Subject: Replacement breakers for our 66 kV substations

Hello,

We are replacing old oil breakers in outdoor substations and need a three-pole SF6 live tank circuit breaker. We expect to take 400 a year. Your works cost should stay under €16,000 each.

Ratings to IEC 62271-100: 72.5 kV, 50 Hz, 2000 A, 31.5 kA, 350 kV impulse. It must break a fault within 60 ms and open, close and open again without waiting for a supply. It must be ready for the next closing within 15 s. Staff must be able to trip it with the batteries dead, and make it ready by hand with no more than 250 N. We expect 2000 operations without new parts, and less than 0.5 % gas loss a year.

The sites see −30 to +40 °C, driving rain and heavy pollution (25 mm/kV creepage). Drive and controls need IP54.

Each bay leaves 3.0 m along the breaker, 0.8 m across with doors shut, and 4.2 m in height above the plinths. Live metal must be at least 2.4 m above the feet; our plinths add 600 mm. The truck crane takes 1500 kg.

It must fit what is there: two plinths 1480 mm apart, each with four M24 anchors on a 370 mm square; line clamps for flat pads with nine 18 mm holes at 50 mm pitch, pulling 750 N sideways and 500 N down; and two-hole earth lugs at 44.45 mm. Supplies are 220 V DC, fused at 16 A, and 230 V AC for heating.

We understand that you have the usual switchgear works, with sheet-metal, welding, machining, painting and a high-voltage hall, and regular suppliers of insulators, mouldings, forgings, castings, springs, gears, plating and electrical parts.

Regards,
Substation Renewals

# The design

**What the bay and the voltage fix**

An impulse level of 350 kV calls for about 700 mm in air. Creepage must reach 25 × 72.5 = 1813 mm. These two lengths size the insulators, and the plinths fix the two legs.

I set the poles 1100 mm apart. Their 320 mm flanges then leave 780 mm between phases, and a 2650 mm beam carries all three inside the 3.0 m bay. The beam's top lies at 1850 mm. An 880 mm support insulator on each pole base lifts the lowest live metal to 2681 mm.

**Porcelain or composite tubes**

Composite tubes would save mass, but the 1500 kg limit doesn't demand that, and the cost aim favours porcelain. The support has 11 sheds standing out 64 mm and 10 standing out 48 mm. Their two sides alone give 2 × (11 × 64 + 10 × 48) = 2368 mm of creepage. Between its flanges lie 880 − 2 × 75 = 730 mm of air, and across the chamber 954 − 2 × 93 = 768 mm.

A 750 N line pull at the upper pad acts 1789 mm above the support's lower flange. On a 204/150 mm tube that is 1342 N m / 590 cm³ = 2.3 MPa, which is little for porcelain.

**Where the energy comes from**

Each contact needs about 2 kN over a 120 mm stroke, so three take 720 J to open. The opening spring gives 830 J: 6.7 to 14.3 kN over 79 mm. The closing spring must reload it and lift the contacts. It gives 1450 J: 7.2 to 21.9 kN over 100 mm.

A motor that closed the breaker directly would have to deliver 1450 J in about 0.1 s. That is 14.5 kW, or 66 A at 220 V, against a 16 A fuse. Springs also meet the demand to open, close and open with no supply. A closed breaker has both springs loaded once the motor has recharged it, and closing reloads the opening spring.

**One drive for three poles**

A mechanism on each pole would triple motor, latches and springs, so the cost aim decides for one. It hangs in a cabinet under the beam, between the legs, where it takes none of the bay's length.

To reach the outer poles I compare a 30 mm shaft along the beam with pull rods. Under an estimated peak of 250 N m over 1100 mm the shaft twists 0.044 rad, and the far contact lags 4.4 mm at a 100 mm lever. A 20 mm pull rod under 3.5 kN stretches 0.06 mm. Pull rods win. They work levers on short shafts that turn 74° in each pole base, so the gas seal sits on a turning shaft and not on a sliding rod.

**Putting the arc out with a small spring**

A plain puffer makes all its blast from the drive. The ring between the 110 mm cylinder and the 36 mm tube has 8485 mm². If the drive had to hold 0.6 MPa over the last half of the stroke, three poles would take 3 × 5.1 kN × 0.06 m = 920 J, more than the opening spring gives.

So the arc does part of the work. It heats gas in a chamber above the compression space, a plate valve shuts between the two, and a relief valve frees the piston. PTFE nozzles steer the blast.

The main contacts part after about 18 mm and the arcing contacts after about 36 mm, so the arc stays on tungsten-copper. Fully open, the arcing contacts stand 73 mm apart. Main fingers and contact ring are silvered copper-chromium. The gas is filled to 0.4 MPa, at which it doesn't liquefy at −30 °C.

**Charging, holding and stopping**

A 120 rpm gear motor drives the camshaft through two 5:1 gear stages. At 40 N m and 90 % efficiency it gives 900 N m against a peak of 810, and one turn takes 12.5 s. The crank stops 5° past dead centre against a latch. A cam closes the main shaft, and a second latch holds it against 14.3 kN × 92 mm = 1.3 kN m. A sprag freewheel stops the camshaft with the cam clear, so that the breaker can trip at once.

An oil buffer with five 2 mm orifices ends the opening stroke. Orifices depend less on the oil's thickness than a long narrow gap would, which matters at −30 °C. Two levers behind the front door trip and close by hand, and a bolt bars closing while the breaker is closed.

**Keeping gas in and rain out**

Every porcelain joint has two O-rings. A bursting disc in each pole base vents into the beam, whose outer bottom sheets are slotted beyond the legs. The cabinet's openings have upstanding collars that press 2 mm into 6 mm foam.

**Processes for 400 a year**

- **Flanges, caps and pole bases:** A356 aluminium, cast in metal dies, with sand cores where they are hollow. There are 1200 to 2400 of each a year, which carries the dies. Walls get draft, and machining is kept to faces, seats and holes.
- **Cabinet and beam:** laser-cut and folded. Press tools wouldn't pay at 400, so the panels keep straight bends.
- **Frame plates, cam and latches:** cut from plate and machined, with inside corners sized for the cutters. Working faces of cam and latches are hardened.
- **Crank disc, clevises and inner levers:** investment cast close to shape, so that little is left to mill.
- **Main springs:** coiled, shot-peened and preset.

Motor, bearings, freewheel, density relay, bursting discs, switches, terminal blocks and fasteners are bought.

**Order of assembly**

1. Weld and galvanise legs and beam; cement the flanges to the porcelains.
2. Build each pole upward from its base: shaft, support, moving contact, chamber, fixed contact, cap.
3. Build the mechanism between its plates, draw up the springs, hang it under the roof, and raise the cabinet round it.
4. Bolt the poles to the beam, connect rods and gas pipes, then add the drive unit and the legs.
5. Hang the doors, evacuate, fill and time.

**Check against the brief**

- **Envelope:** met. 2659 of 3000 mm over the lifting eyes, 694 of 800 mm from door handle to rear pads, 3803 of 4200 mm high.
- **Live metal:** met, 2681 mm against 2400 mm.
- **Creepage:** met, over 2368 mm on the support and more on the chamber.
- **Impulse, 2000 A and 31.5 kA:** to be tested. Air gaps are 730 mm or more.
- **Break time:** to be tested. The estimate is 59 ms, which leaves almost no margin; this is the design's weakest point. At 70 % voltage the trip coil frees the half-shaft in 21 ms instead of 14, which brings the estimate to 66 ms. To keep within 60 ms on so low a supply too, the trip release must be made quicker.
- **Open-close-open without supply:** met by the stored energy; its timing is to be tested.
- **Ready in 15 s:** met at rated voltage, 12.5 s; a low supply voltage slows the motor, and that is to be tested.
- **Charging by hand:** to be tested. 810 N m / (25 × 0.9 × 0.2 m) = 180 N at the peak, but the gear motor turns along and adds its drag.
- **Trip with dead batteries:** met, by lever.
- **2000 operations:** to be tested. The closing spring works at 670 MPa before correction for curvature, so it depends on good steel, peening and presetting.
- **Gas loss, IP54 and temperature range:** to be tested.
- **Line pulls:** to be tested on a whole pole; the upper sideways pull alone puts 2.3 MPa into the support porcelain.
- **Mass:** to be weighed; about 1200 kg is expected.
- **Anchors, line pads and earth lugs:** met. The legs stand 1480 mm apart, each with four 28 mm holes for M24 on a 370 mm square; the pads have nine 18 mm holes at 50 mm, and the legs two earth holes at 44.45 mm.
- **Supplies:** met in steady running, with 4.3 A for the motor and 2.4 A for the control against 16 A, and a heater for 230 V AC; the motor's starting current is to be tested.
- **Cost:** not costed; parts and hours have to be priced against the €16,000. One shared drive, porcelain, die castings and folded sheet serve it.

Two hazards need a safeguard before release, and that need is missed. Without gas the buffer would see an estimated 43 to 49 kN, so the breaker must not be worked empty. The lockout relay stops the coils but not the hand levers, so a locked guard must cover both, with a plate that forbids their use while the gas dial reads below the lockout value of 0.33 MPa. The breaker's centre of gravity lies above the lifting eyes, so it needs all four eyes and a spreader. On two slings it would tip over, so a plate beside the eyes must show how to sling it. How the guard is held on the screen, and where the plates sit, has still to be worked out. The model doesn't have the guard or either plate yet.

One smaller point stays open: the density relay's cable has one free run of 300 mm, because the middle pole base leaves no room for another clip. It needs a stiff sleeve there, or another route.

design.py (build123d, millimetres) builds the pieces and their assembly, and ends with product, the parts list, where each made piece names the folder of its shop programs. Its other words: bodies: what moves as one, the first standing still; joins: how the copies of a body hold; joints: a tree, each at 0 in the pose drawn; stops: copies that meet at the end of a range; loops: pins that close a linkage; couples: gears, screws, belts and cables; followers: pushed along until they touch; springs: their two ends; order: each copy with the way it comes from, and how far; show: about six seconds of the product at work; stands: false if it is held, hung or bolted down; mounted: what a wall, door or bench holds; along: threaded on before the wire is fixed; pushed: stays until it is moved on; carries: the load of its use; yearly: how many are made in a year; spec: the ratings, loads, sizes and flows of such a product; drives: what moves each axis; tools: tool points with their payload; harnesses: wires and cables with their ends, holds and runs, cut to length; fills: oil, gas, sand, potting or vacuum in a vessel, not drawn; tolerances: datums, sizes and fits that matter, by piece. Part 1 of 9:

FILE: design.py
"""Outdoor SF6 live tank circuit breaker, 72.5 kV, 2000 A, 31.5 kA."""

from math import acos, asin, atan2, copysign, cos, degrees, dist, hypot, pi, radians, sin, sqrt, tan

from build123d import *


def polar(radius, angle, about=(0, 0)):
    return about[0] + radius * cos(radians(angle)), about[1] + radius * sin(radians(angle))


def heading(start, end):
    return degrees(atan2(end[1] - start[1], end[0] - start[0]))


def across(width, middle=0):
    return middle - width / 2, middle + width / 2


def circle_of(count, diameter, start=0):
    return [polar(diameter / 2, start + 360 * k / count) for k in range(count)]


def corners_of(width, height):
    return [(i * width / 2, j * height / 2) for i in (-1, 1) for j in (-1, 1)]


X, Y, Z, NX, NY, NZ = (1, 0, 0), (0, 1, 0), (0, 0, 1), (-1, 0, 0), (0, -1, 0), (0, 0, -1)

# ---- Frame
POLE_PITCH = 1100
POLE_X = (-POLE_PITCH, 0, POLE_PITCH)
LEG_X = (-740, 740)
PLATE_T = 15
FOOT = 470
ANCHORS = corners_of(370, 370)  # M24 foundation bolts
LEG_W, LEG_L = 100, 1560
LEG_D, LEG_WEB, LEG_FLANGE = 200, 7, 11  # I section
EARTH_PAD_Z, NEMA_PITCH, NEMA_HOLE = 300, 44.45, 14.5  # NEMA two-hole earth pad
HEAD_W = 240
BEAM_L, BEAM_H = 2650, 260
BEAM_D, BEAM_T, BEAM_BEND, BEAM_LIP = 380, 6, 8, 60  # lipped channel
BEAM_Z = LEG_L + 2 * PLATE_T
BEAM_TOP = BEAM_Z + BEAM_H
LIP_GAUGE = 310
LEG_BOLTS = corners_of(170, LIP_GAUGE)
EYES = corners_of(2596, 300)  # four slings keep the breaker upright, whose weight lies above the eyes
PORT_X, PORT_Z, PORT_D, PORT_HOLE = [-55 + 1080 * k for k in (-1, 0, 1)], 1726, 180, 160
COVER_WALL, COVER_HOLLOW = 5, 1
WINDOW_X, WINDOW_Z, WINDOW_D, WINDOW_HOLE, PANE_D, PANE_T = -555, 1760, 102, 92, 87, 3
POLE_HOLE_X, POLE_HOLE, POLE_HOLE_R = -26, (246, 208), 30
BASE_GASKET_W, BASE_GASKET_T = 10, 1.5

# ---- Cabinet
SHEET, BRACKET_T = 2, 3  # each is bent at a radius of its thickness
CAB_X, CAB_W, CAB_Z = 52, 740, 745
CAB_D = 600
HANGER_Z, HANGER_GAP = BEAM_Z - PLATE_T, 4
HANGER_GASKET, HANGER_GASKET_OPENING, HANGER_GASKET_T = (CAB_W, BEAM_D - 10, 20), (CAB_W - 64, BEAM_D - 40, 5), 6
FRAME_SPACER, HANGER_SPACER = (13, 30, HANGER_GAP), (6.4, 10, HANGER_GAP)
ROOF_Z = HANGER_Z - HANGER_GAP
ROOF_W, ROOF_D, ROOF_H = 810, 680, 25
CAB_TOP = ROOF_Z - SHEET
ROOF_GASKET, ROOF_GASKET_OPENING, ROOF_GASKET_T, ROOF_SPACER = (CAB_W + 8, CAB_D + 8, 8), (CAB_W - 52, CAB_D - 16, 5), 3, (6.4, 10, 2)
WALL_TOP = CAB_TOP - ROOF_SPACER[2]
CAB_H = WALL_TOP - CAB_Z
HANGER_L = 800
HANGER_BOLTS = [(x, j * LIP_GAUGE / 2) for x in (-300, 100, 300) for j in (-1, 1)]
CAB_SCREWS_X, CAB_SCREWS_Y = (-354, 354), (-150, 0, 150)
ROD_SLOT = (72, 32)
SHUTTER, SHUTTER_T, SHUTTER_HOLE_X, SHUTTER_HOLE, SHUTTER_WAY = (110, 38), 2, -6, (22.6, 20.2), (146, 38.6)
SHUTTER_LID, SHUTTER_GASKET_T, SHUTTER_LID_SLOT, SHUTTER_SCREWS = (180, 49), 2.5, (74, 22), corners_of(164, 30)
RISER_AT = (10, 115)  # cable way from the beam
DOOR_Z, DOOR_W, DOOR_H, DOOR_OUT, DOOR_RIM = 1155, 668, 756, 20, 17
OPENING_W, OPENING_H, OPENING_R, COLLAR_T, COLLAR_GAP = 620, 708, 17, 3, 0.1
GASKET_T, GASKET_W, GASKET_SQUEEZE = 6, 22, 2
SIDE_X = CAB_W / 2 - SHEET
SIDE_COVER_W, SIDE_OUT, SIDE_RIM, SIDE_OPENING_W = 520, 26, 23, 440
SIDE_SCREWS = [(i * 245, y) for i in (-1, 1) for y in (-330, 0, 330)]
HINGE_X, HINGE_OUT, HINGE_Y, HINGE_L, STRAP_W = -345, 11, (-195, 195), 100, 50
HINGE_SCREW_Y, HINGE_RIVET_X, HINGE_RIVET_Y = (-38, 38), -262, (-12, 12)
DOOR_SWING = 120
STAY_Z, STAY_L, STAY_W, STAY_T, STAY_HOLE, STAY_PIN, STAY_SLOT_IN = 820, 280, 18, 4, 6.3, (130, 22), 42  # along the wall and inward from the hinge
STAY_PIN_OPEN = polar(hypot(*STAY_PIN), heading((0, 0), STAY_PIN) - DOOR_SWING)
STAY_SHUT, STAY_OPEN = [x + sqrt(STAY_L**2 - (STAY_SLOT_IN - y) ** 2) for x, y in (STAY_PIN, STAY_PIN_OPEN)]
LOCK_X, LOCK_Y = 270, (237, -150)
TONGUE_Z = -(DOOR_OUT + SHEET)
RATING_PLATE, RATING_T, RIVET_EDGE = (230, 140), 1, 8
DIAGRAM_AT, DIAGRAM_PLATE = (13, -42), (130, 185)  # on the rear door, whose y points down
RATING_RIVETS, DIAGRAM_RIVETS = [corners_of(w - 2 * RIVET_EDGE, h - 2 * RIVET_EDGE) for w, h in (RATING_PLATE, DIAGRAM_PLATE)]
DOOR_WINDOW_AT, DOOR_WINDOW, SWING_HANDLE_Y, SWING_HANDLE = (114, 175), (250, 185), -40, (40, 120)
BOTTOM_SHEETS = {"outer": (LEG_X[1] + HEAD_W / 2 + 3, BEAM_L / 2), "left": (LEG_X[0] + HEAD_W / 2 + 3, CAB_X - HANGER_L / 2 - 3),
                 "right": (CAB_X + HANGER_L / 2 + 3, LEG_X[1] - HEAD_W / 2 - 3)}  # from x to x
VENT, VENT_PITCH, VENT_COUNT = (110, 8), (16, 124), (24, 2)  # slots in the outer sheets

# ---- Pole, heights above the beam
BASE, BASE_T = 320, 26
BASE_BOLTS = corners_of(240, 270)
BASE_FOOT, BASE_RELIEF, FOOT_SLOPE = 46, 1, 60  # the base stands on two milled strips
CASE_X, CASE_W, CASE_H, CASE_WALL, CASE_MOUTH, CASE_PORT_BOSS = (-143, 92), 144, 222, 8, (148, 104, 50), 13
DRAFT, SPOT_D, SPOT_DEPTH = 2, 26, 1  # of the die castings; spot faces under the M12 washers
FLANGE_D = 320
FLANGE_BOLT_COUNT, FLANGE_BOLT_START = 8, 22.5
FLANGE_BOLTS = circle_of(FLANGE_BOLT_COUNT, 280, FLANGE_BOLT_START)
CEMENT_T = 8
SUPPORT_L, SUPPORT_CORE, SUPPORT_SHEDS = 880, 204, dict(first=120, pitch=64, count=11, large=332, small=300)
CHAMBER_L, CHAMBER_CORE, CHAMBER_SHEDS = 954, 230, dict(first=136, pitch=62.5, count=12, large=360, small=328)
SUPPORT_BORE, CHAMBER_BORE = 150, 180
SHED_TOP, SHED_UNDER, END_CHAMFER = 19, 4, 2  # the slopes of a shed's two sides
SHED_RIM, RIM_CUTS, SHED_ROOT = 3, 5, 4  # the rim's radius in straight cuts, bevelled roots
SUPPORT_COLLAR, SUPPORT_FLANGE_H, SUPPORT_FLANGE_T = 246, 75, 20
CHAMBER_COLLAR, CHAMBER_FLANGE_H, CHAMBER_FLANGE_T = 296, 93, 16
RIB_FOOT, RIB_TIP = (6.5, 15), (2, 10)  # high and wide
SUPPORT_RINGS, CHAMBER_RINGS, RING_CORD, RING_GROOVE = (160, 182), (190, 210), 5, (6.6, 3.9)
TERMINAL_T, PAD_W, PAD_REACH, PAD_PITCH, PAD_HOLE = 20, 150, 340, 50, 18  # nine-hole line pad
LIVE_EDGE = 2  # radius against corona
LOWER_TERMINAL_Z = BASE_T + SUPPORT_L
CHAMBER_Z = LOWER_TERMINAL_Z + TERMINAL_T
UPPER_TERMINAL_Z = CHAMBER_Z + CHAMBER_L
CAP_Z, CAP_RIM, CAP_H = UPPER_TERMINAL_Z + TERMINAL_T, 15, 40
LIFTING_THREAD = (16, 28)  # for an eye bolt DIN 580
TERMINAL_DOWELS, TERMINAL_DOWEL = circle_of(2, 276), (10, 20)  # they hold the fixed contact in line with the moving one
BURST_X, BURST_THREAD, BURST_THREAD_L, BURST_HOLE, BURST_SPOT_D, BURST_BORE, BURST_HEAD, BURST_NUT = 10, 60, 12, 60.1, 84, 46, (70, 3), (10, 70)
BURST_PAD_D, BURST_PAD_H, BURST_PAD_CAST = 78, 0.5, 2  # the seal's land inside the floor, faced to Ra 0.8

# ---- Self-blast interrupter
STROKE = 120
SUPPORT_SCREWS, SUPPORT_FOOT_D, SUPPORT_FOOT_T = circle_of(6, 140), 170, 14
PILOT_D, PILOT_L = 100, 5  # each support is centred in its terminal
PISTON_SUPPORT_D, PISTON_SUPPORT_BORE, FIXED_SUPPORT_D, FIXED_SUPPORT_BORE = 108, 92, 116, 94
WIDE_PITCH, FINE_PITCH = 2, 1.5  # of the threads over and under M50; all are set with thread locker
PISTON_Z, PISTON_H, PISTON_THREAD, PISTON_SKIRT, GUIDE_D, GUIDE_GROOVE, GUIDE_ARC = 1170, 30, 100, 18, 39, (10, 25), 356
BAND_SEAT, BAND_GROOVES, BAND_PLAY, BAND_ARC, BAND_T = 106, ((4, 12), (15, 27)), 0.1, 358, 0.4  # of the guide band and the contact band
CYLINDER_Z, CYLINDER_D, CYLINDER_BORE, HEATING_BORE, HEAD_T = 1160, 124, 110, 96, 18
PARTITION_Z, PARTITION_T = 1332, 12
HEAD_Z = 1412
HEATING_Z, HEATING_THREAD, HEATING_THREAD_L = PARTITION_Z + PARTITION_T, 116, 18
CYLINDER_L, HEATING_L = HEATING_Z + HEATING_THREAD_L - CYLINDER_Z, HEAD_Z - HEATING_Z
TUBE_Z, TUBE_D, TUBE_NECK, TUBE_BORE, TUBE_THREAD_L = 1090, 36, 30, 20, 16
TUBE_L = HEAD_Z + TUBE_THREAD_L - TUBE_Z
EYE_DROP, EYE_D, EYE_COLLAR, EYE_THREAD, EYE_THREAD_L, TUBE_SOCKET = 34, 35, 10, 24, 25, 30
TUBE_VENTS, TUBE_VENT_D = ((0, 44), (90, 62)), 14  # angle and height
VALVE_T, VALVE_LIFT, VALVE_SCREWS, RELIEF_SCREWS, RELIEF_SPRING_L = 1.5, 3.5, circle_of(3, 57), circle_of(3, 78, 60), 23.5
RELIEF_STOPS = circle_of(3, 78)
VALVE_PORT_D, VALVE_PORTS = 8.5, [at for k, at in enumerate(circle_of(15, 57)) if k % 5]  # between the screws
RELIEF_PORT_D, RELIEF_PORTS = 7, [at for k, at in enumerate(circle_of(24, 78)) if k % 4]
GUIDE_DISC_T, GUIDE_DISC_BORE, GUIDE_DISC_SEAT, GUIDE_DISC_GROOVE, GUIDE_DISC_PORT_D, GUIDE_DISC_PORTS = 12, 31, PISTON_SUPPORT_BORE - 4, (2, 10), 18, circle_of(6, 60)
RING_SCREWS, RING_FOOT, RING_H, CONTACT_D = circle_of(6, 108), 14, 55, 90
NOZZLE_D, NOZZLE_L, NOZZLE_FLANGE_D, NOZZLE_FLANGE_T, NOZZLE_FOOT = 70, 169, 78, 6, 4
THROAT_D, THROAT_Z, AUXILIARY_THROAT_Z, BLAST_CHANNEL = 19, (97, 111), (83, 90), (45, 57)
THROAT_ENTRY_D, CHANNEL_ROOF = 25, THROAT_Z[0] - 1.8
BLAST_CIRCLE, BLAST_SLOTS, BLAST_SLOT_W, BLAST_SLOT_ARC, BLAST_GROOVE = 56, 4, 10, 54, (12, 4)
CHANNEL_MOUTH, CHANNEL_MOUTH_L = BLAST_CIRCLE + BLAST_SLOT_W, 10
TULIP_L, TULIP_D, TULIP_BORE, TULIP_FINGERS, TULIP_SOCKET, TULIP_ROOT, TULIP_FLATS, ARC_PIN_D = 70, 36, 25, 6, 20, 29, 32, 18
ARC_TIP_Z, ARC_TIP_L, ARC_SOCKET, BRIDGE_Z, BRIDGE_D, BRIDGE_T = 1445, 30, (10, 8.5), 1600, 100, 12
ARC_COLLAR, ARC_FLATS, BRIDGE_BORE, BRIDGE_PORT_D, BRIDGE_PORTS = (24, 6), 21, 86, 22, circle_of(6, 58)
FINGER_Z, FINGERS, FINGER_L, FINGER_D, FINGER_BORE = 1440, 24, 62, 101, 94
CAGE_FLANGE_D, CAGE_FLANGE_T, CAGE_SCREWS, CAGE_THREAD = 132, 10, circle_of(6, 117), (6, 16)
SLIT_W, SLIT_SAW = 1, 63
FINGER_GARTER, FINGER_GARTER_Z, TULIP_GARTER, TULIP_GARTER_Z = (99.5, 7), (6, 14.5), (29, 3.4), (57, 61.5, 66)  # seat and coil diameter
SHIELD_Z, SHIELD_D, SHIELD_THREAD, SHIELD_THREAD_L, FIXED_Z = 1435, 146, 138, 18, 1565
FIXED_COLLAR_L, FIXED_TAPER_L, CAGE_L = 26, 34, FIXED_Z - CAGE_FLANGE_T - FINGER_Z
BASKET_H, BASKET_R, BASKET_RIM, BASKET_BEND, BASKET_VENTS = 100, 41, 79, 4, circle_of(6, 30) + circle_of(12, 58)

# ---- Linkage; places are (x, z) and angles count anticlockwise from the front
ROD_Y, LEVER_T, PIN_D, ROD_D = -105, 16, 16, 20
FORK_W, FORK_T, FORK_GAP, FORK_SLOT, FORK_ROOT, CLEVIS_L, COUPLER_L, ROD_IN = 32, 40, 16.4, 45, 6.5, 78, 224, 30
CLEVIS_THREAD_L = 43  # the thread runs out past the slot's round root
FORK_THREAD_L = 39  # the tap runs out into the slot
SHAFT_X, SHAFT_DROP = -90, 124
INNER_R, OUTER_R, DRIVE_ARM_LEAD = 100, 90, 15
POLE_HALF = degrees(asin(STROKE / 2 / INNER_R))
POLE_SHAFT = (SHAFT_X, BEAM_TOP - SHAFT_DROP)
INNER_PIN = polar(INNER_R, POLE_HALF, POLE_SHAFT)
OUTER_PIN = polar(OUTER_R, POLE_HALF - 90, POLE_SHAFT)
DRIVE_PIN = polar(INNER_R, POLE_HALF + DRIVE_ARM_LEAD, POLE_SHAFT)
TUBE_PIN = (0, BEAM_TOP + TUBE_Z - EYE_DROP)
GRP_D, SOCKET_D, SOCKET_FROM, SOCKET_TO, SOCKET_PIN, FORK_DOWEL_D, ROD_FORK_D, ROD_FORK_SLOT = 25, 35, 56, 116, 90, 8, 46, 50
GRP_L = round(dist(INNER_PIN, TUBE_PIN)) - 2 * SOCKET_FROM - 1
GRP_DOWELS = [side * (dist(INNER_PIN, TUBE_PIN) / 2 - SOCKET_PIN) for side in (-1, 1)]
HUB_W, POLE_BEARING_Y, BOSS_Y, BOSS_D, CAP_T = 40, 36, 64, 96, 10
CAP_SCREWS, CAP_LUG = circle_of(4, 80, 45), 26
BIG_HEX, LEVER_HEX, MID_HEX, SMALL_HEX = 41, 34, 32, 24  # across flats; hexagons carry the torque
HEX_CREST, HUB_CORNER = {BIG_HEX: 46.5, LEVER_HEX: 38, MID_HEX: 36, SMALL_HEX: 27}, 1  # a shaft's corners are turned off, and clear the round ones of its hub
NJ206, NJ308 = (30, 62, 16), (40, 90, 23)
END_FLOAT = 0.5  # of each shaft between its opposed bearings: the rear outer ring stands so far back
SPIGOT_L = BOSS_Y - POLE_BEARING_Y - NJ206[2]
PACKING, DISC_SPRING_H = (30, 55, 28), 4
CAP_RING, CAP_RING_SEAT, CAP_RING_W, CAP_RING_Z = (58, 2), 58.8, 2.8, -6.6
LEVER_FRONT, LEVER_BACK = across(PLATE_T, ROD_Y)
SHORT = 0.3  # a hexagon ends so far inside its hub, and the end washer or plate clamps the hub
WASHER_D, WASHER_T, END_THREAD_L = 44, 5, 24
END_SCREWS, END_SCREW_THREAD = circle_of(2, 13), (6, 17)

# ---- Gas system
GAS_PORT, PIPE_Y, PIPE_D, PIPE_WALL, PIPE_BEND, SEAL_T = (30, -110), 88, 8, 1, 24, 1.5
MANIFOLD_Z, MANIFOLD = 1685, (150, 36, 100)
MANIFOLD_PORT_X, PIPE_RUN_Z = (-50, 50, 0), (1612, 1626, 1612)
MANIFOLD_SCREWS, GALLERY_Z, GALLERY_L, UPTAKE_L = ((-55, 75), (55, 75)), 25, 132, WINDOW_Z - MANIFOLD_Z + 4
UNION_L, ELBOW_DROP, PIPE_IN = 22, 35, 10
BRACKET_BOLTS = ((0, -110), (0, 20))
PIPE_BRACKET_X, PIPE_BRACKET, BEAM_CABLE_Z = (-335, -190, 110, 560), (40, 78, 92), 1660  # wide, deep and high; two carry the cable, two the pipe
RELAY_BOX, RELAY_SOCKET, SOCKET_M12 = ((45, 80), 36, (20, 54)), (66, 30, 37), (12, 10, 9)  # the density relay's socket looks down; M12 S-coded, IEC 61076-2-111
FLAG_Y, FLAG_BLOCK, FLAG_SCREW_X = -172, 36, (-12, 12)

# ---- Spring mechanism
FRAME_T, FRAME_X, DECK_TOP, DECK_FRONT = 25, (-290, 190), 1150, -195
FRONT_Y, REAR_Y = -30, 78  # inner faces of the frame plates
FACE_Y, BACK_Y, DECK_Z = FRONT_Y - FRAME_T, REAR_Y + FRAME_T, DECK_TOP - FRAME_T
FRAME_SCREW_X, FRAME_SCREW_Y = (-245, -40, 160), (FRONT_Y - FRAME_T / 2, REAR_Y + FRAME_T / 2)
BEARING_PROUD, BEARING_LIP, FRAME_THREAD_L, MOTOR_PILOT, LINK_HOLE = 2, 5, 26, 60, 112
FRAME_DOWEL_X, FRAME_DOWEL = (-215, 115), (10, 30)  # they hold the bearing seats of both plates in line
INNER_FRONT, INNER_REAR = FRONT_Y + BEARING_PROUD, REAR_Y - BEARING_PROUD
CRANK_Y, CRANK_T, MAIN_LEVER_T, LATCH_OUT, LATCH_T = -60, 20, 30, 7, 16
CHEEK_Y, CHEEK_T, CAM_Y, CAM_T, ROLLER_PIN_D, ROLLER_D, ROLLER_W = (12, 50), 12, 35, 20, 20, 47, 25  # y of each rear face
RATCHET_Y, GEAR_Y, GEAR_T, SWITCH_CAM_Y, SWITCH_CAM_T, WHEEL_Y, WHEEL_T = 126, 158, 25, 169, 10, -4, 22
PINION_Y, PINION_T = GEAR_Y + 1, GEAR_T + 2
MAIN, CAMSHAFT = (-50, 1420), (-155, 1290)
OUTPUT_R, SPRING_ARM_R, ROLLER_R, MAIN_CLOSED, OVERTRAVEL = 160, 100, 120, 23.5, 2
OUTPUT_PIN, OPENING_PIN = polar(OUTPUT_R, MAIN_CLOSED, MAIN), polar(SPRING_ARM_R, MAIN_CLOSED, MAIN)
DRIVE_L, ROD_END_L = dist(OUTPUT_PIN, DRIVE_PIN), 77
DRIVE_PIN_OPEN = polar(INNER_R, DRIVE_ARM_LEAD - POLE_HALF, POLE_SHAFT)
REACH_OPEN = dist(MAIN, DRIVE_PIN_OPEN)
MAIN_OPEN = heading(MAIN, DRIVE_PIN_OPEN) - degrees(acos((REACH_OPEN**2 + OUTPUT_R**2 - DRIVE_L**2) / (2 * REACH_OPEN * OUTPUT_R)))
MAIN_SWING = MAIN_CLOSED - MAIN_OPEN
ROLLERS = [polar(ROLLER_R, MAIN_CLOSED - 90), polar(ROLLER_R, MAIN_CLOSED)]  # cam roller, buffer roller
MAIN_HUB_R, MAIN_TIP_R = 36, 24
FLANK_WAY = MAIN_CLOSED + OVERTRAVEL - degrees(asin((MAIN_HUB_R - MAIN_TIP_R) / OUTPUT_R))
MAIN_STOP = polar(MAIN_HUB_R + PIN_D / 2, FLANK_WAY + 90, polar(70, FLANK_WAY, MAIN))
CRANK_R, PAST_CENTRE, CRANK_PIN_D, CRANK_THREAD_L = 50, 5, 28, 26
CRANK_HUB, CRANK_GRIP, JOURNAL_ROOT = (CRANK_Y - INNER_FRONT + NJ308[2], 28), 0.05, 1  # the hub's ends, from the disc's back; its hexagon is pressed on
CRANK_PLATE, CRANK_SCREWS, CRANK_SCREW_THREAD, CRANK_PLATE_HOLE, COUNTERSINK_D = (50, 8), circle_of(3, 22), (8, 24), 8.5, 18
LINK_BUSH, GUIDE_BUSH, GEAR_BUSH, HK1612, HK2516 = (20, 24, LEVER_T), (16, 20, 20), (40, 46, 30), (16, 22, 12), (25, 32, 16)
RATCHET_CORNER, SMALL_CORNER, LARGE_CORNER = 4.5, 5.5, 8.5  # inside corners, for cutters of 8, 10 and 16
CLOSING_PIN = polar(CRANK_R, 90 - PAST_CENTRE, CAMSHAFT)
CAM_RISE, CAM_STEEPEST, CAM_DWELL_END, CAM_TIP = (5, 140), 60, 170, 205  # turns of the camshaft
CAM_OVERLIFT, CAM_LET_DOWN = 1.2, 1.05  # turns of the main shaft at its roller; its wind-up and the play of its hexagons take 0.5 to 0.9 of the overlift
FLYWHEEL_D, FLYWHEEL_Y, FLYWHEEL_RECESS, SPRAG = 260, (52, 75), 158, (87.29, 103.96, 16)  # races and width of the sprag cage DC8729A
SPRAG_HUB_L, RACE_D, RACE_T, RACE_SCREWS, RACE_THREAD, RACE_COUNTERBORE = SPRAG[2] + 2, 154, 18.5, circle_of(8, 132), (8, 15), (4.5, 7, 11)
SPRING_X, SPRING_D, SPRING_L, SPRING_SEAT, SPRING_PLATE_T = (CAMSHAFT[0], 46), 150, 236, 4, 20  # closing, opening
SPRING_WIRE, SPRING_FREE, SPRING_COILS, LINK_L = (22, 20), 385, 7.5, (328, 448)
STUD_L, SLEEVE_NUT, SLEEVE_NUT_HEAD, SLEEVE_NUT_FLATS = (110, 130), (30, 42), (44, 12), 36
CROSSHEAD_TUBE, CROSSHEAD_FLANGE_T, CROSSHEAD_SCREWS, CROSSHEAD_TUBE_UP = (92, 100, 244), 8, circle_of(2, 126), 6
CROSSHEAD_L, CROSSHEAD_PLAY, GUDGEON_L = 40, 1.2, 80  # play for the raw bore, its weld, and the acetal's growth to 70 C
SPRING_Z = DECK_Z + SPRING_SEAT - SPRING_L
SPRING_PLATE_Z = SPRING_Z + SPRING_SEAT - SPRING_PLATE_T
LINK_TOPS = (CLOSING_PIN, OPENING_PIN)
LINK_FEET = [(x, top[1] - sqrt(length**2 - (top[0] - x) ** 2)) for x, top, length in zip(SPRING_X, LINK_TOPS, LINK_L)]
GUIDES, GUIDE_ROD_D, GUIDE_L, GUIDE_THREAD_L, GUIDE_FLATS = circle_of(2, 200, 30), 15.9, 352, 18, 14
COLLAR_D, SLEEVE_BORE, TAIL_D, TAIL_SLOT, LIGHTENING_D = 55, 30, 18, (5, 10), 50
GEAR_MODULE, GEAR_TEETH, PINION_TEETH, WHEEL_MODULE, WHEEL_TEETH, MOTOR_TEETH, LAY_WAY = 3, 85, 17, 2.5, 95, 19, -25
LAYSHAFT = polar(GEAR_MODULE * (GEAR_TEETH + PINION_TEETH) / 2, LAY_WAY, CAMSHAFT)
MOTOR = polar(WHEEL_MODULE * (WHEEL_TEETH + MOTOR_TEETH) / 2, 0, LAYSHAFT)
MOTOR_SCREWS, MOTOR_BOX, MOTOR_GLAND, MOTOR_CABLE_D = corners_of(74, 74), (40, (40, 62), (110, 170)), (158, 18), 7.1  # the gland's place and height
LAY_BODY_D = 38  # the closing cam passes it
MOTOR_SHAFT_D, KEY_W, KEYWAY_TO = 19, 6, 12.3  # DIN 6885
BEARING_SEATS = ((MAIN, NJ308), (CAMSHAFT, NJ308), (LAYSHAFT, NJ206))
BACKSTOP_FITS = (0.02, -0.025)  # shaft n6 and bore N6 carry the torque of the one-way bearing
RATCHET_LEAD = 3  # the camshaft runs so far ahead of the gear, and is well past centre when the pawl lets go
RATCHET_R, RATCHET_ROOT, PAWL_PIVOT, PAWL_LIFT, PAWL_TAIL, PAWL_TAIL_WAY, PAWL_TIP_R = 62, 50, (-55, 62), 15, 45, 173, 6
PAWL_TIP = polar(PAWL_TAIL, PAWL_TAIL_WAY + PAWL_LIFT, PAWL_PIVOT)
PAWL_STOP = polar(hypot(*PAWL_TIP) + PAWL_TIP_R + PIN_D / 2, heading((0, 0), PAWL_TIP), CAMSHAFT)
PAWL_AT = (CAMSHAFT[0] + PAWL_PIVOT[0], CAMSHAFT[1] + PAWL_PIVOT[1])
SECTOR_R, SECTOR_END_R, SECTOR_CORNER, NOSE_R, NOSE_AT, RAMP = 87, 84.5, 3, 18, (-84, 0), 14.5
TRIP_PIVOT, TRIP_TAIL, TRIP_SOLE, TRIP_BOSS_R, TRIP_OUT, TRIP_T, TRIP_STEP_X, TRIP_ROOT_D = (-146, 1495), 95, -16, 23, 2, 36, -53, 32
NOSE = (MAIN[0] + NOSE_AT[0] - TRIP_PIVOT[0], MAIN[1] + NOSE_AT[1] - TRIP_PIVOT[1])
NOSE_SLOT, NOSE_SLOT_Y, TAIL_Z = across(ROLLER_W + 0.2, TRIP_T / 2), NOSE[1] + ROLLER_D / 2 + 2, (LATCH_OUT - TRIP_OUT, LATCH_OUT - TRIP_OUT + LATCH_T)
HALF_SHAFT, HALF_SHAFT_BITE = (TRIP_PIVOT[0] - TRIP_TAIL - 0.5, TRIP_PIVOT[1]), 18
DISC_R, STUD_ROLLER_R, KRV26, KRV26_STUD = 79, 68, (26, 12), (10, 1, 23, 11)  # roller and width; thread, pitch, length and plain shank
STUD_POCKET_W, STUD_POCKET_DEPTH, STUD_NUT_H = 26, 6, 5
PROP_L, PROP_OVER, PROP_Z, CLOSE_T, CLOSE_STEP, LATCH_BOSS_R, LATCH_FINGER, PIVOT_ROOT_D = 60, 3, 19, 32, -17, 15, (6, 41), 20
CLOSE_JOURNAL_D = 20  # it takes the blow with which crank and flywheel arrive at the closing latch
CLOSE_PIVOT = (CAMSHAFT[0] - STUD_ROLLER_R, CAMSHAFT[1] + KRV26[0] / 2 + PROP_L)
LATCH_STOP, LATCH_DAMPER, TAIL_PLAY = (10, 60), (10.1, 20, 35), 2.4  # the trip latch drops 3 degrees past the half-shaft onto dead rubber, and rebounds by less
LATCH_STOPS = [(CLOSE_PIVOT[0] - LATCH_FINGER[0] - LATCH_STOP[0] / 2, CLOSE_PIVOT[1] + 32), (TRIP_PIVOT[0] - 45, TRIP_PIVOT[1] + TRIP_SOLE - TAIL_PLAY - LATCH_DAMPER[1] / 2)]
BOLT_FOOT, BOLT_STEM, BOLT_NECK_D, BOLT_HEAD_T = (14, 12), (11, 50), 5, 6
BOLT_GAP, BOLT_BITE, BOLT_OUT, BOLT_SPRING, BOLT_SPRING_L = 0.5, 6, 26, (0.8, 13.2), 34
BOLT_AT = (CLOSE_PIVOT[0] + LATCH_FINGER[0] + BOLT_GAP + BOLT_FOOT[0] / 2, CLOSE_PIVOT[1] + LATCH_FINGER[1] - BOLT_BITE)  # the foot of the interlock's bolt
BOLT_GUIDE_W, BOLT_GUIDE_Y, BOLT_GUIDE_T, BOLT_GUIDE_SCREWS = 20, (BOLT_BITE + 1, 51), 37, ((0, 16), (0, 42))
COIL_X, COIL_W, COIL_BORE, COIL_STROKE, COIL_SCREWS = (-282, -275), 60, 54, 12, ((11, -13), (24, -13))
COIL_COVER_T, COIL_COVER_SCREWS, COIL_COVER_THREAD = 5, corners_of(48, 48), (4, 9)
YOKE_Z, COIL_WINDOW_Z, COIL_WINDOW_DEPTH = (-6, -20, -76), (-26, -60), 7  # from the plunger's tip: top, floor and mouth of the yoke
CORE_D, CORE_NECK, CORE_L, POLE_CONE, POLE_CONE_L, RESIDUAL_GAP, PUSH_PIN = 24, 12, 26, (8.5, 23), 12, 0.5, (5, 60)
BOBBIN_WALL, BOBBIN_FLANGE, WINDING_D, PLUNGER_SPRING, PLUNGER_SPRING_L = 1.2, 2, 52.4, (0.6, 8), 26
COIL_TURNS, COIL_WIRE, COIL_AMPS = 2300, 0.5, 2.2
ARMATURE_Z = YOKE_Z[1] - CORE_L + POLE_CONE_L - COIL_STROKE - RESIDUAL_GAP
BUTTON_Z = YOKE_Z[2] - COIL_COVER_T - COIL_STROKE
STRIKER, ARMATURE_BUTTON_T = (-65, -20), 6
COIL_TIPS = list(zip(COIL_X, (CLOSE_PIVOT[1] + STRIKER[1] - 5, HALF_SHAFT[1] - 8)))  # closing, trip; each plunger gathers speed before it strikes
TOE, TOE_ARM, TOE_REACH, HAND_SHAFT_D, HAND_JOURNALS, HAND_LEVER_OUT, HAND_LEVER = (8, 40), 28, 34, 16, (10, 14), 156, (8, 80)
HAND_SHAFTS = [(x + TOE_ARM, z + BUTTON_Z - ARMATURE_BUTTON_T - TOE[0] / 2) for x, z in COIL_TIPS]
HAND_STOPS = [(x + 30, z + HAND_LEVER[0] / 2 + 3) for x, z in HAND_SHAFTS]
POST, POCKET, POCKET_D, RETURN_L, PAWL_SPRING_L = 18, 2, 11, 32, 20
TRIP_POST, TRIP_POST_H, TRIP_POCKET_D, TRIP_SPRING, TRIP_SPRING_L = 22, 32, 17, (2.5, 16), 48
POCKET_CORNER, STEP_CORNER = 0.5, 1  # against cracks in the quench
RETURN_SPRING, PAWL_SPRING, RELIEF_SPRING = (1.2, 10), (1, 10), (1.2, 8.2)  # wire, outside
CLOSE_SEAT, TRIP_SEAT, PADDLE_SEAT, PAWL_SEAT = (4, 25), (-42, 4), (-24, 3), (35, 6)  # spring pockets, from each pivot
RETURN_SEATS = [((p[0] + s[0], p[1] + s[1]), way) for p, s, way in ((CLOSE_PIVOT, CLOSE_SEAT, 0), (HALF_SHAFT, PADDLE_SEAT, 90))]
RETURN_POSTS = [(polar(RETURN_L + POST / 2 - POCKET, way, seat), way) for seat, way in RETURN_SEATS]
TRIP_SPRING_FOOT = (TRIP_PIVOT[0] + TRIP_SEAT[0], TRIP_PIVOT[1] + TRIP_SEAT[1])
TRIP_POST_AT = polar(TRIP_SPRING_L + TRIP_POST / 2 - POCKET, 90, TRIP_SPRING_FOOT)
PAWL_SPRING_FOOT = polar(hypot(*PAWL_SEAT), heading((0, 0), PAWL_SEAT) + PAWL_LIFT, PAWL_PIVOT)
PAWL_POST = polar(PAWL_SPRING_L + POST / 2 - POCKET, 90 + PAWL_LIFT, PAWL_SPRING_FOOT)
BUFFER_AT, BUFFER_D, BUFFER_L, BUFFER_STROKE, BUFFER_ROOT, BUFFER_SPIGOT = (64, CAM_Y - CAM_T / 2), 50, 178, 25, 0.8, 21
BUFFER_BORE, BUFFER_ROD_D, BUFFER_PISTON_T, BUFFER_ROOM, BUFFER_SPRING, BUFFER_SPRING_L = 32, 20, 12, (40.5, 52), (3, 29), 62
BUFFER_GAP, BUFFER_OIL = 0.03, 0.045  # round the piston; litres of low-temperature hydraulic oil MIL-PRF-5606, 13 cSt at 40 C and 500 at -40
LINER_D, LINER_SEAT_L, ORIFICE_D, ORIFICE_Z, RETURN_PORTS = 38, 10, 2, (0, 3.5, 7, 12, 18), ((8, 42), (4, 82))  # heights above the stroke's end
BALL_D, BALL_SEAT_D, BALL_SEAT_Z, BALL_DROP, BALL_PIN, BALL_WAYS = 12, 9, 2, 5, (4, 20), ((7, -5), (8, 18))  # each way is a cross hole and its height
BALL_Z = BALL_SEAT_Z - sqrt(BALL_D**2 - BALL_SEAT_D**2) / 2 - BALL_DROP
BALL_PIN_Z, BALL_WAY_END = BALL_Z - (BALL_D + BALL_PIN[0]) / 2, BALL_WAYS[1][1] + 5
BUFFER_THREAD, GLAND_L, GLAND_HEAD, SPANNER_HOLE, SPANNER_HOLES = 42, 17, 14, (5, 6), circle_of(2, 38)
ROD_SEAL_CORD, ROD_SEAL_GROOVE, ROD_SEAL_Z = 2.5, (3.4, 2.1), 7
GLAND_Z = BUFFER_L + SEAL_T
BUFFER_PISTON_Z = GLAND_Z - GLAND_L - BUFFER_ROOM[1] - BUFFER_PISTON_T
BUFFER_END_Z = BUFFER_PISTON_Z - BUFFER_STROKE
BUFFER_WELL_D, BUFFER_WELL_Z = BUFFER_SPRING[1] + 1, BUFFER_END_Z - 3 - LINER_SEAT_L
BUFFER_TOP = polar(ROLLER_R, MAIN_OPEN, MAIN)[1] - ROLLER_D / 2 + BUFFER_STROKE
SWITCH_POSTS, SWITCH_POST_L = ((-250, 1450), (15, 1500), (15, 1345)), 85
SWITCH_PLATE_Y = BACK_Y + SWITCH_POST_L
GUARD_POSTS, GUARD_X, GUARD_Z, GUARD_RIM = ((-275, 1200), (15, 1172), (15, 1305)), (FRAME_X[0], 34), (DECK_TOP, 1326, 1420), SWITCH_POST_L - 2
GUARD_SEAM_X, GUARD_GAP, GUARD_TOP = (-268, -186), 2, 1515
SWITCH_PLATE_X, SWITCH_PLATE_Z = (-283, GUARD_X[1]), (GUARD_Z[1] + GUARD_GAP, GUARD_Z[2] + GUARD_GAP, GUARD_TOP)
SCREEN_X, SCREEN_Z, SCREEN_T, SCREEN_SLEEVE_L = (-282, FRAME_X[1]), (785, 1560), 4, 6
SCREEN_SEAM_X, MOTOR_WINDOW = 55, 94
SCREEN_POSTS, SCREEN_POST_L, SCREEN_FEET = [(-230, 1200), (0, 1175), (-70, 1495), (175, 1500), (175, 1310)], FACE_Y - DECK_FRONT, [(x, DECK_Z + FRAME_T / 2) for x in (120, 30, -240)]
SCREEN_SCREWS = SCREEN_POSTS + SCREEN_FEET  # three for the mechanism's pane, three for the motor's, two for the springs'
AUX_SCREWS, LIMIT_SCREWS, SWITCH_CAM_R, SWITCH_LOBE = ((-24, -24), (24, 24)), ((-10, 50), (10, 50)), 55, 3
SWITCH_STEP_X, SWITCH_RAMP_WAY = 4.8, 96
LIMIT_TIP, LIMIT_OUT = polar(SWITCH_CAM_R + SWITCH_LOBE, 90, CAMSHAFT), SWITCH_PLATE_Y - SWITCH_CAM_Y + SWITCH_CAM_T / 2
AUX_WAFERS, AUX_TAB_X, AUX_TAB_Y = [-20 - 13 * k for k in range(6)], (-12, 12), 40
AUX_TAB = (6.3, 0.8, 7)  # flat tab IEC 61210
LIMIT_BODY, LIMIT_PITCH, LIMIT_ROWS = (32, (8, 60)), 9, (11, 20)  # three contacts side by side, each with a terminal in both rows
FRAME_GUARD_POSTS, FRAME_GUARD_X, FRAME_GUARD_Z = ((85, 1180), (175, 1180), (175, 1490)), (GUARD_X[1] + GUARD_GAP, 194), (DECK_TOP, GUARD_TOP)
POINTER_SCREWS, POINTER_OUT, POINTER_W, POINTER_H, TICK = ((-12, -60), (12, -60)), 86, 40, 26, (30, 5)
SPRING_TRAVEL = (2 * CRANK_R, round(OPENING_PIN[1] - polar(SPRING_ARM_R, MAIN_OPEN, MAIN)[1]))
CRANK_HEX, CRANK_STEM, CRANK_SOCKET_L, CRANK_STEM_L, CRANK_ARM, CRANK_ARM_T = 16, (20, 28), 24, 340, 200, 10
CRANK_STOWED, CRANK_CLIP_X, CRANK_CLIP_OUT = (-170, 1066), (-110, 150), 26
INTERLOCK_TIP = polar(CRANK_STEM[1] / 2, 90, MOTOR)

# ---- Controls; places on the floor are from its middle, those on the plates are (x, z)
GLANDS = [(x, 225) for x in (-165, -120, -75, 0)]
BREATHER_AT = (-280, 225)
EARTH_AT, EARTH_BOLT_X, EARTH_SCREW_X, EARTH_T = (230, 255), (-14, 14), (-105, -85, -65, -45), 8
DOOR_EARTH_AT, FLOOR_EARTH_AT, FRAME_EARTH_AT, WELD_STUD_L, STUD_FLANGE_T, LUG_T = (-180, 980), (-247, 235), (130, 1167), 10, 1, 0.8
HEATER_AT, HEATER_STUD_Y, HEATER_CLAMPS = (230, 0), (-90, 90), (36, 30, 11)  # how far the clamps stand out, their width and height
LAMP_AT, LAMP_L, LAMP_STUD_X, LAMP_ENTRY_Z, LAMP_CABLE_D = (130, 1540), 300, (-160, 160), 22, 6.6
CONTROL_X, CONTROL_Y, CONTROL_Z = (202, CAB_X + SIDE_X - SHEET), -190, (792, 1512)
CONTROL_STUD_Y, CONTROL_STUD_Z = -245, (870, 1130, 1390)
BUTTONS, COUNTER_AT = [(x, 1120) for x in (235, 285, 335)], (285, 980)
BEZEL_H, BUTTON_CAP_D, BUTTON_SEAT, BUTTON_STROKE, SELECTOR_TURN = 9, 22, 6, 4, 60
BUTTON_CONTACT_Z, COUNTER_TERMINALS, CLAMP_PITCH, CLAMP_MOUTH = (-38, -26), ((-3, -34), (7, -34)), 9, 4.5
TERMINAL_X, TERMINAL_Y, TERMINAL_Z, TERMINAL_FOOT = (-250, 404), SWITCH_PLATE_Y + BRACKET_T, (CAB_Z + SHEET, 1122), 40
TERMINAL_STUDS = [(x, TERMINAL_Y - 25) for x in (-260, 0, 260)]
RAIL_H, RAIL_L, TERMINAL_RAIL_L, RAIL_SCREW_X, TERMINAL_SCREW_X = 7.5, 160, 400, (-50, 50), (-150, 0, 150)  # top hat rail 35 x 7.5, IEC 60715
BREAKER_RAIL, RELAY_RAIL, LAMP_RAIL, TERMINAL_RAIL = (282, 1420), (282, 1272), (172, 1040), (30, 885)  # the strip's lower clamps stand clear of the sill and the stay rail
MODULE_W, THERMOSTAT_W, CONTACTOR_W, END_STOP_W, TERMINAL_WAYS, TERMINAL_PITCH = 17.8, 33, 45, 8, 38, 6.2
TERMINAL_SHIFT = 26  # of the row on its rail
MODULE_H, THERMOSTAT_H, CONTACTOR_H, TERMINAL_H, MOUTH_Z = 85, 60, 70, 52, 20
BRIDGES = {5: (9, 14), 2: (1, 3, 37)}  # ways, and the first terminal of each: plus and minus; L, N and the gas lockout
DUCT_W, DUCT_H, DUCT_WALL, DUCT_SILL, DUCT_SLOT, DUCT_PITCH, DUCT_MIDDLE, DUCT_END, DUCT_X = 30, 40, 1.5, 8, 6, 10, 23, 30, 385
DUCTS = {  # the duct that it branches from; where it starts, runs and opens; its length
    "floor": (None, Plane((DUCT_X, CONTROL_Y - DUCT_H, CAB_Z + SHEET), Y, Z), 460),
    "control": ("floor", Plane((DUCT_X, CONTROL_Y, CONTROL_Z[0]), Z, NY), 720),
    **{name: ("control", Plane((DUCT_X - 20, CONTROL_Y, z), NX, NY), 160) for name, z in (("upper", 1497), ("middle", 1343), ("lower", 1202))},
    "button": ("floor", Plane((DUCT_X, CONTROL_Y + BRACKET_T, CONTROL_Z[0] + 20), Z, Y), 320),
    "corner": ("floor", Plane((DUCT_X, TERMINAL_Y, CONTROL_Z[0] + 5), Z, Y), 180),
    "terminal": ("corner", Plane((DUCT_X - 20, TERMINAL_Y, 962), NX, Y), 480),
    "switch": ("terminal", Plane((55, TERMINAL_Y, 982), Z, Y), 520),
}
FLOOR_LID_FROM, FLOOR_LID_L, DUCT_STUD_Y = 90, 325, (-160, 160)
CONTROL_LID_FROM, CONTROL_LID_L = 20, 690  # it passes the door opening upright

LOOM_Y, AUX_LOOM_Z, BUTTON_LOOM_Z, EARTH_LOOM = TERMINAL_Y + DUCT_MIDDLE, (MAIN[1] + 67, MAIN[1] - 73), 1077, (TERMINAL_Y + 4, 768)  # where the looms lie outside the ducts
DUCT_GAPS = {  # where a finger is broken off on each side of a slot, for a loom
    "floor": [(DUCT_X - DUCT_W, *EARTH_LOOM)], "button": [(BUTTONS[2][0], CONTROL_Y, BUTTON_LOOM_Z)], "switch": [(MAIN[0], LOOM_Y, z) for z in AUX_LOOM_Z],
}
SHEATH_D, FEED_D, SADDLE_T, SADDLE_SCREW = 8, 13, 1.5, 13
TIE_SLOT, TIE_SLOT_PITCH, TIE_MOUNT_T, TIE_MOUNT_H = (6, 4.5), 12, 2.5, 6
COIL_CABLE_Z, COIL_TIE_Z = 1500, (1335, 1425)
SWITCH_TIES, EARTH_TIES = [(x, AUX_LOOM_Z[0]) for x in (-45, -150, -250)], [(x, EARTH_LOOM[1]) for x in (290, 340)]
LIMIT_GROMMET_AT, GROMMET = (LIMIT_TIP[0], 1442), (10, 14, 19, 16, 2.5)  # bore, groove, flange, bead, and the thickness of both

# ---- Standard parts
COARSE = {4: 0.7, 5: 0.8, 6: 1, 8: 1.25, 10: 1.5, 12: 1.75, 16: 2, 20: 2.5}
FLATS = {6: 10, 8: 13, 10: 16, 12: 18, 16: 24, 20: 30}
BOLT_HEAD = {8: 5.3, 10: 6.4, 12: 7.5, 16: 10}
NUT_H = {6: 5.2, 8: 6.8, 10: 8.4, 12: 10.8, 16: 14.8, 20: 18}
THIN_NUT_H = 10
LOCK_NUTS = {6: (9.4, 8, 7), 8: (12.2, 10.4, 9.2), 16: (22.6, 19.2, 19.6)}
WASHERS = {6: (6.4, 12, 1.6), 8: (8.4, 16, 1.6), 10: (10.5, 20, 2), 12: (13, 24, 2.5), 16: (17, 30, 3)}
CONICAL_WASHERS = {6: (6.4, 14, 1.5), 8: (8.4, 18, 2), 10: (10.5, 23, 2.5), 12: (13, 29, 3)}  # pressed flat
WAVE_WASHER = (6.4, 12, 0.5)
CLIP_SEAT, CLIP_GAP = 12, 0.22  # DIN 6799
COUNTERBORE = (3.3, 5.5, 6.5)  # two radii and the depth, for an M6 cap screw
CAP_HEADS = {4: (7, 3), 5: (8.5, 4), 6: (10, 5), 8: (13, 6), 12: (18, 10)}
BUTTON_HEADS = {5: (9.5, 2.75, 3), 6: (10.5, 3.3, 4)}
PLAY, GRIP = 0.04, 0.03  # off a running shaft, onto a pressed one
SEAT = 0.025  # off a hole that a bought dowel, bush or shaft is pressed into
DOWEL_HOLE, DOWEL_POSITION = 10.1, 0.05  # the holes that slip over a pair of dowels; the zone in which they and the dowels' seats lie
THINNING = 0.04  # off each gear tooth, in modules
SNUG = 0.008  # onto the shaft in a rolling bearing, k5, and off the bore round it, K7

UP = (Align.CENTER, Align.CENTER, Align.MIN)
DOWN = (Align.CENTER, Align.CENTER, Align.MAX)
FLIP = Rot(180, 0, 0)


# ======== Sketches and features that many pieces share


def outline(*corners, plane=Plane.XY):
    """A closed outline; a third number rounds that corner."""
    if sum(a[0] * b[1] - a[1] * b[0] for a, b in zip(corners, corners[1:] + corners[:1])) < 0:
        corners = corners[::-1]
    points, turns = [Vector(*c[:2]) for c in corners], []
    for corner, before, here, after in zip(corners, points[-1:] + points, points, points[1:] + points[:1]):
        if len(corner) == 2:
            turns.append([here])
            continue
        back, on = (before - here).normalized(), (after - here).normalized()
        half, radius = acos(back.dot(on)) / 2, corner[2]
        turns.append([here + back * radius / tan(half), here + (back + on).normalized() * (radius / sin(half) - radius), here + on * radius / tan(half)])
    edges = []
    for turn, following in zip(turns, turns[1:] + turns[:1]):
        if len(turn) == 3:
            edges.append(Edge.make_three_point_arc(*turn))
        if (turn[-1] - following[0]).length > 1e-6:
            edges.append(Edge.make_line(turn[-1], following[0]))
    return plane * Face(Wire(edges))


def section(*corners):
    """Half the section of a round piece, as (radius, z)."""
    return outline(*corners, plane=Plane.XZ)


def rounded(width, height, radius, at=(0, 0), z=0):
    with BuildSketch(Plane.XY.offset(z)) as sketch:
        with Locations(at):
            RectangleRounded(width, height, radius)
    return sketch.sketch


def hexagon(flats, z=0):
    with BuildSketch(Plane.XY.offset(z)) as sketch:
        RegularPolygon(flats / 2, 6, major_radius=False)
    return sketch.sketch


def lobes(*circles, z=0):
    """A lever's outline, drawn tight round circles ((x, y), radius) that are listed anticlockwise."""
    pairs = list(zip(circles, circles[1:] + circles[:1]))
    normals = [heading(a, b) - degrees(acos((ra - rb) / dist(a, b))) for (a, ra), (b, rb) in pairs]
    with BuildSketch(Plane.XY.offset(z)) as sketch:
        with BuildLine():
            for ((a, ra), (b, rb)), before, normal in zip(pairs, normals[-1:] + normals, normals):
                CenterArc(a, ra, before, (normal - before) % 360)
                Line(polar(ra, normal, a), polar(rb, normal, b))
        make_face()
    return sketch.sketch


def inside_corners(sketch):
    """The corners of an outline that a cutter leaves round."""
    face, corners = sketch.face(), []
    for vertex in face.vertices():
        at = Vector(vertex)
        between = sum(((edge % end) * (1 - 2 * end) for edge in face.edges() for end in (0, 1) if (edge @ end - at).length < 1e-3), Vector())
        if between.length > 0.02 and not face.is_inside(at + between.normalized() * 0.1):
            corners.append(vertex)
    return corners


def folded(thickness, radius, *path, plane=Plane.XZ):
    """The section of a sheet with square bends; the metal lies to the left of the path."""
    points = [Vector(*p) for p in path]
    lefts = [Vector(0, 0, 1).cross(b - a).normalized() for a, b in zip(points, points[1:])]
    near, far = [path[0]], [tuple(points[0] + lefts[0] * thickness)[:2]]
    for point, before, after in zip(points[1:], lefts, lefts[1:]):
        outside = before.cross(after).Z > 0
        near.append((point.X, point.Y, radius + thickness * outside))
        far.append((*tuple(point + (before + after) * thickness)[:2], radius + thickness * (not outside)))
    return outline(*near, path[-1], tuple(points[-1] + lefts[-1] * thickness)[:2], *far[::-1], plane=plane)


def teeth(module, count):
    """Involute teeth of 20 degrees, the first on +x."""
    pitch = module * count / 2
    base, root, tip = pitch * cos(radians(20)), pitch - 1.25 * module, pitch + module
    foot = max(base, root)

    def half(r):
        roll = acos(min(base / r, 1))
        return degrees((pi / 2 - THINNING) / count + tan(radians(20)) - radians(20) - tan(roll) + roll)

    radii, edges = [foot + (tip - foot) * (k / 4) ** 1.5 for k in range(5)], []
    for k in range(count):
        way, step = 360 * k / count, 360 / count
        for side in (-1, 1):
            edges.append(Edge.make_spline([Vector(*polar(r, way + side * half(r))) for r in radii]))
            if root < foot:
                edges.append(Edge.make_line(polar(root, way + side * half(foot)), polar(foot, way + side * half(foot))))
        edges.append(Edge.make_three_point_arc(polar(tip, way - half(tip)), polar(tip, way), polar(tip, way + half(tip))))
        edges.append(Edge.make_three_point_arc(polar(root, way + half(foot)), polar(root, way + step / 2), polar(root, way + step - half(foot))))
    face = Face(Wire(edges))
    return face if face.normal_at().Z > 0 else -face


def facing(point, way):
    """A place whose z points that way, out of a face."""
    return Plane(point, z_dir=way).location


def level(points, z):
    return [(x, y, z) for x, y in points]


def drill(diameter, depth, *places):
    with Locations(*places):
        Cylinder(diameter / 2, depth, align=DOWN, mode=Mode.SUBTRACT)


def core_hole(size, pitch):
    return round(size - pitch + 0.01, 1)


def tap(size, depth, *places, pitch=None):
    """A blind thread; its core hole goes two pitches deeper."""
    pitch = pitch or COARSE[size]
    drill(size, depth, *places)
    drill(core_hole(size, pitch), depth + 2 * pitch, *places)


def lead_in(diameter, size, *places):
    with Locations(*places):
        Cone(diameter / 2, diameter / 2 + size, size, align=DOWN, mode=Mode.SUBTRACT)


def male_thread(size, pitch, tip, shoulder):
    """The outline of a turned thread, from its chamfered tip through the relief to the shoulder."""
    step, r, root = pitch if shoulder > tip else -pitch, size / 2, size / 2 - 0.75 * pitch
    return [(root, tip), (r, tip + 0.75 * step), (r, shoulder - 2 * step), (root, shoulder - 2 * step), (root, shoulder)]


def female_thread(size, pitch, mouth, floor):
    step, r = pitch if floor > mouth else -pitch, size / 2
    return [(r + 0.5, mouth), (r, mouth + 0.5 * step / pitch), (r, floor - 2 * step), (r + 0.3, floor - 2 * step), (r + 0.3, floor)]


def groove(radius, floor, start, end):
    """The outline of a square groove, from a face of that radius to the diameter of its floor."""
    return [(radius, start), (floor / 2, start), (floor / 2, end), (radius, end)]


def boss(diameter, start, end, at=(0, 0)):
    with Locations((*at, min(start, end))):
        Cylinder(diameter / 2, abs(end - start), align=UP)


def block(xs, ys, zs, mode=Mode.ADD):
    with Locations((min(xs), min(ys), min(zs))):
        Box(abs(xs[1] - xs[0]), abs(ys[1] - ys[0]), abs(zs[1] - zs[0]), align=Align.MIN, mode=mode)


def broach(flats, start, end):
    extrude(hexagon(flats, start), end - start, mode=Mode.SUBTRACT)


def hub_outline(flats, z=0):
    return outline(*[(*corner, HUB_CORNER) for corner in circle_of(6, flats / cos(radians(30)))], plane=Plane.XY.offset(z))


def hub_bore(flats, start, end):
    extrude(hub_outline(flats, start), end - start, mode=Mode.SUBTRACT)


def pan(width, height, rim):
    """A sheet with four edges folded down; its outer face lies on z = 0."""
    for span, length, plane in ((width, height, Plane.XZ), (height, width, Plane.YZ)):
        extrude(folded(SHEET, SHEET, (span / 2, -rim), (span / 2, 0), (-span / 2, 0), (-span / 2, -rim), plane=plane), length / 2 - 2 * SHEET, both=True)
    for side in (-1, 1):
        block((side * width / 2, side * (width / 2 - SHEET)), across(height - 2 * SHEET - 0.6), (-rim, -2 * SHEET))
        block(across(width - 2 * SHEET - 0.6), (side * height / 2, side * (height / 2 - SHEET)), (-rim, -2 * SHEET))


def sleeve(bore, outside, length):
    with BuildPart() as part:
        boss(outside, 0, length)
        Hole(bore / 2)
    return part.part


def coil_spring(wire, outside, length):
    return sleeve(outside - 2 * wire, outside, length)


# ======== Standard parts


def hex_head(flats, height):
    corner, edge = flats / sqrt(3) + 0.01, flats * 0.062
    extrude(hexagon(flats), height)
    revolve(section((0, 0), (flats / 2 - 0.05, 0), (corner, edge), (corner, height - edge), (flats / 2 - 0.05, height), (0, height)), mode=Mode.INTERSECT)


def make_bolt(size, length):
    with BuildPart() as part:
        hex_head(FLATS[size], BOLT_HEAD[size])
        boss(size, -length, 0)
    return part.part


def make_nut(size, height=None, flats=None):
    with BuildPart() as part:
        hex_head(flats or FLATS[size], height or NUT_H[size])
        Hole(size / 2)
    return part.part


def make_lock_nut(size):
    collar, crown, height = LOCK_NUTS[size]
    with BuildPart() as part:
        hex_head(FLATS[size], NUT_H[size])
        revolve(section((0, NUT_H[size]), (collar / 2, NUT_H[size]), (crown / 2, height), (0, height)))
        Hole(size / 2)
    return part.part


def make_washer(size):
    return sleeve(*WASHERS[size])


def make_conical_washer(size):
    return sleeve(*CONICAL_WASHERS[size])


def make_sealing_washer(size, outside):
    return sleeve(size + 0.2, outside, SEAL_T)
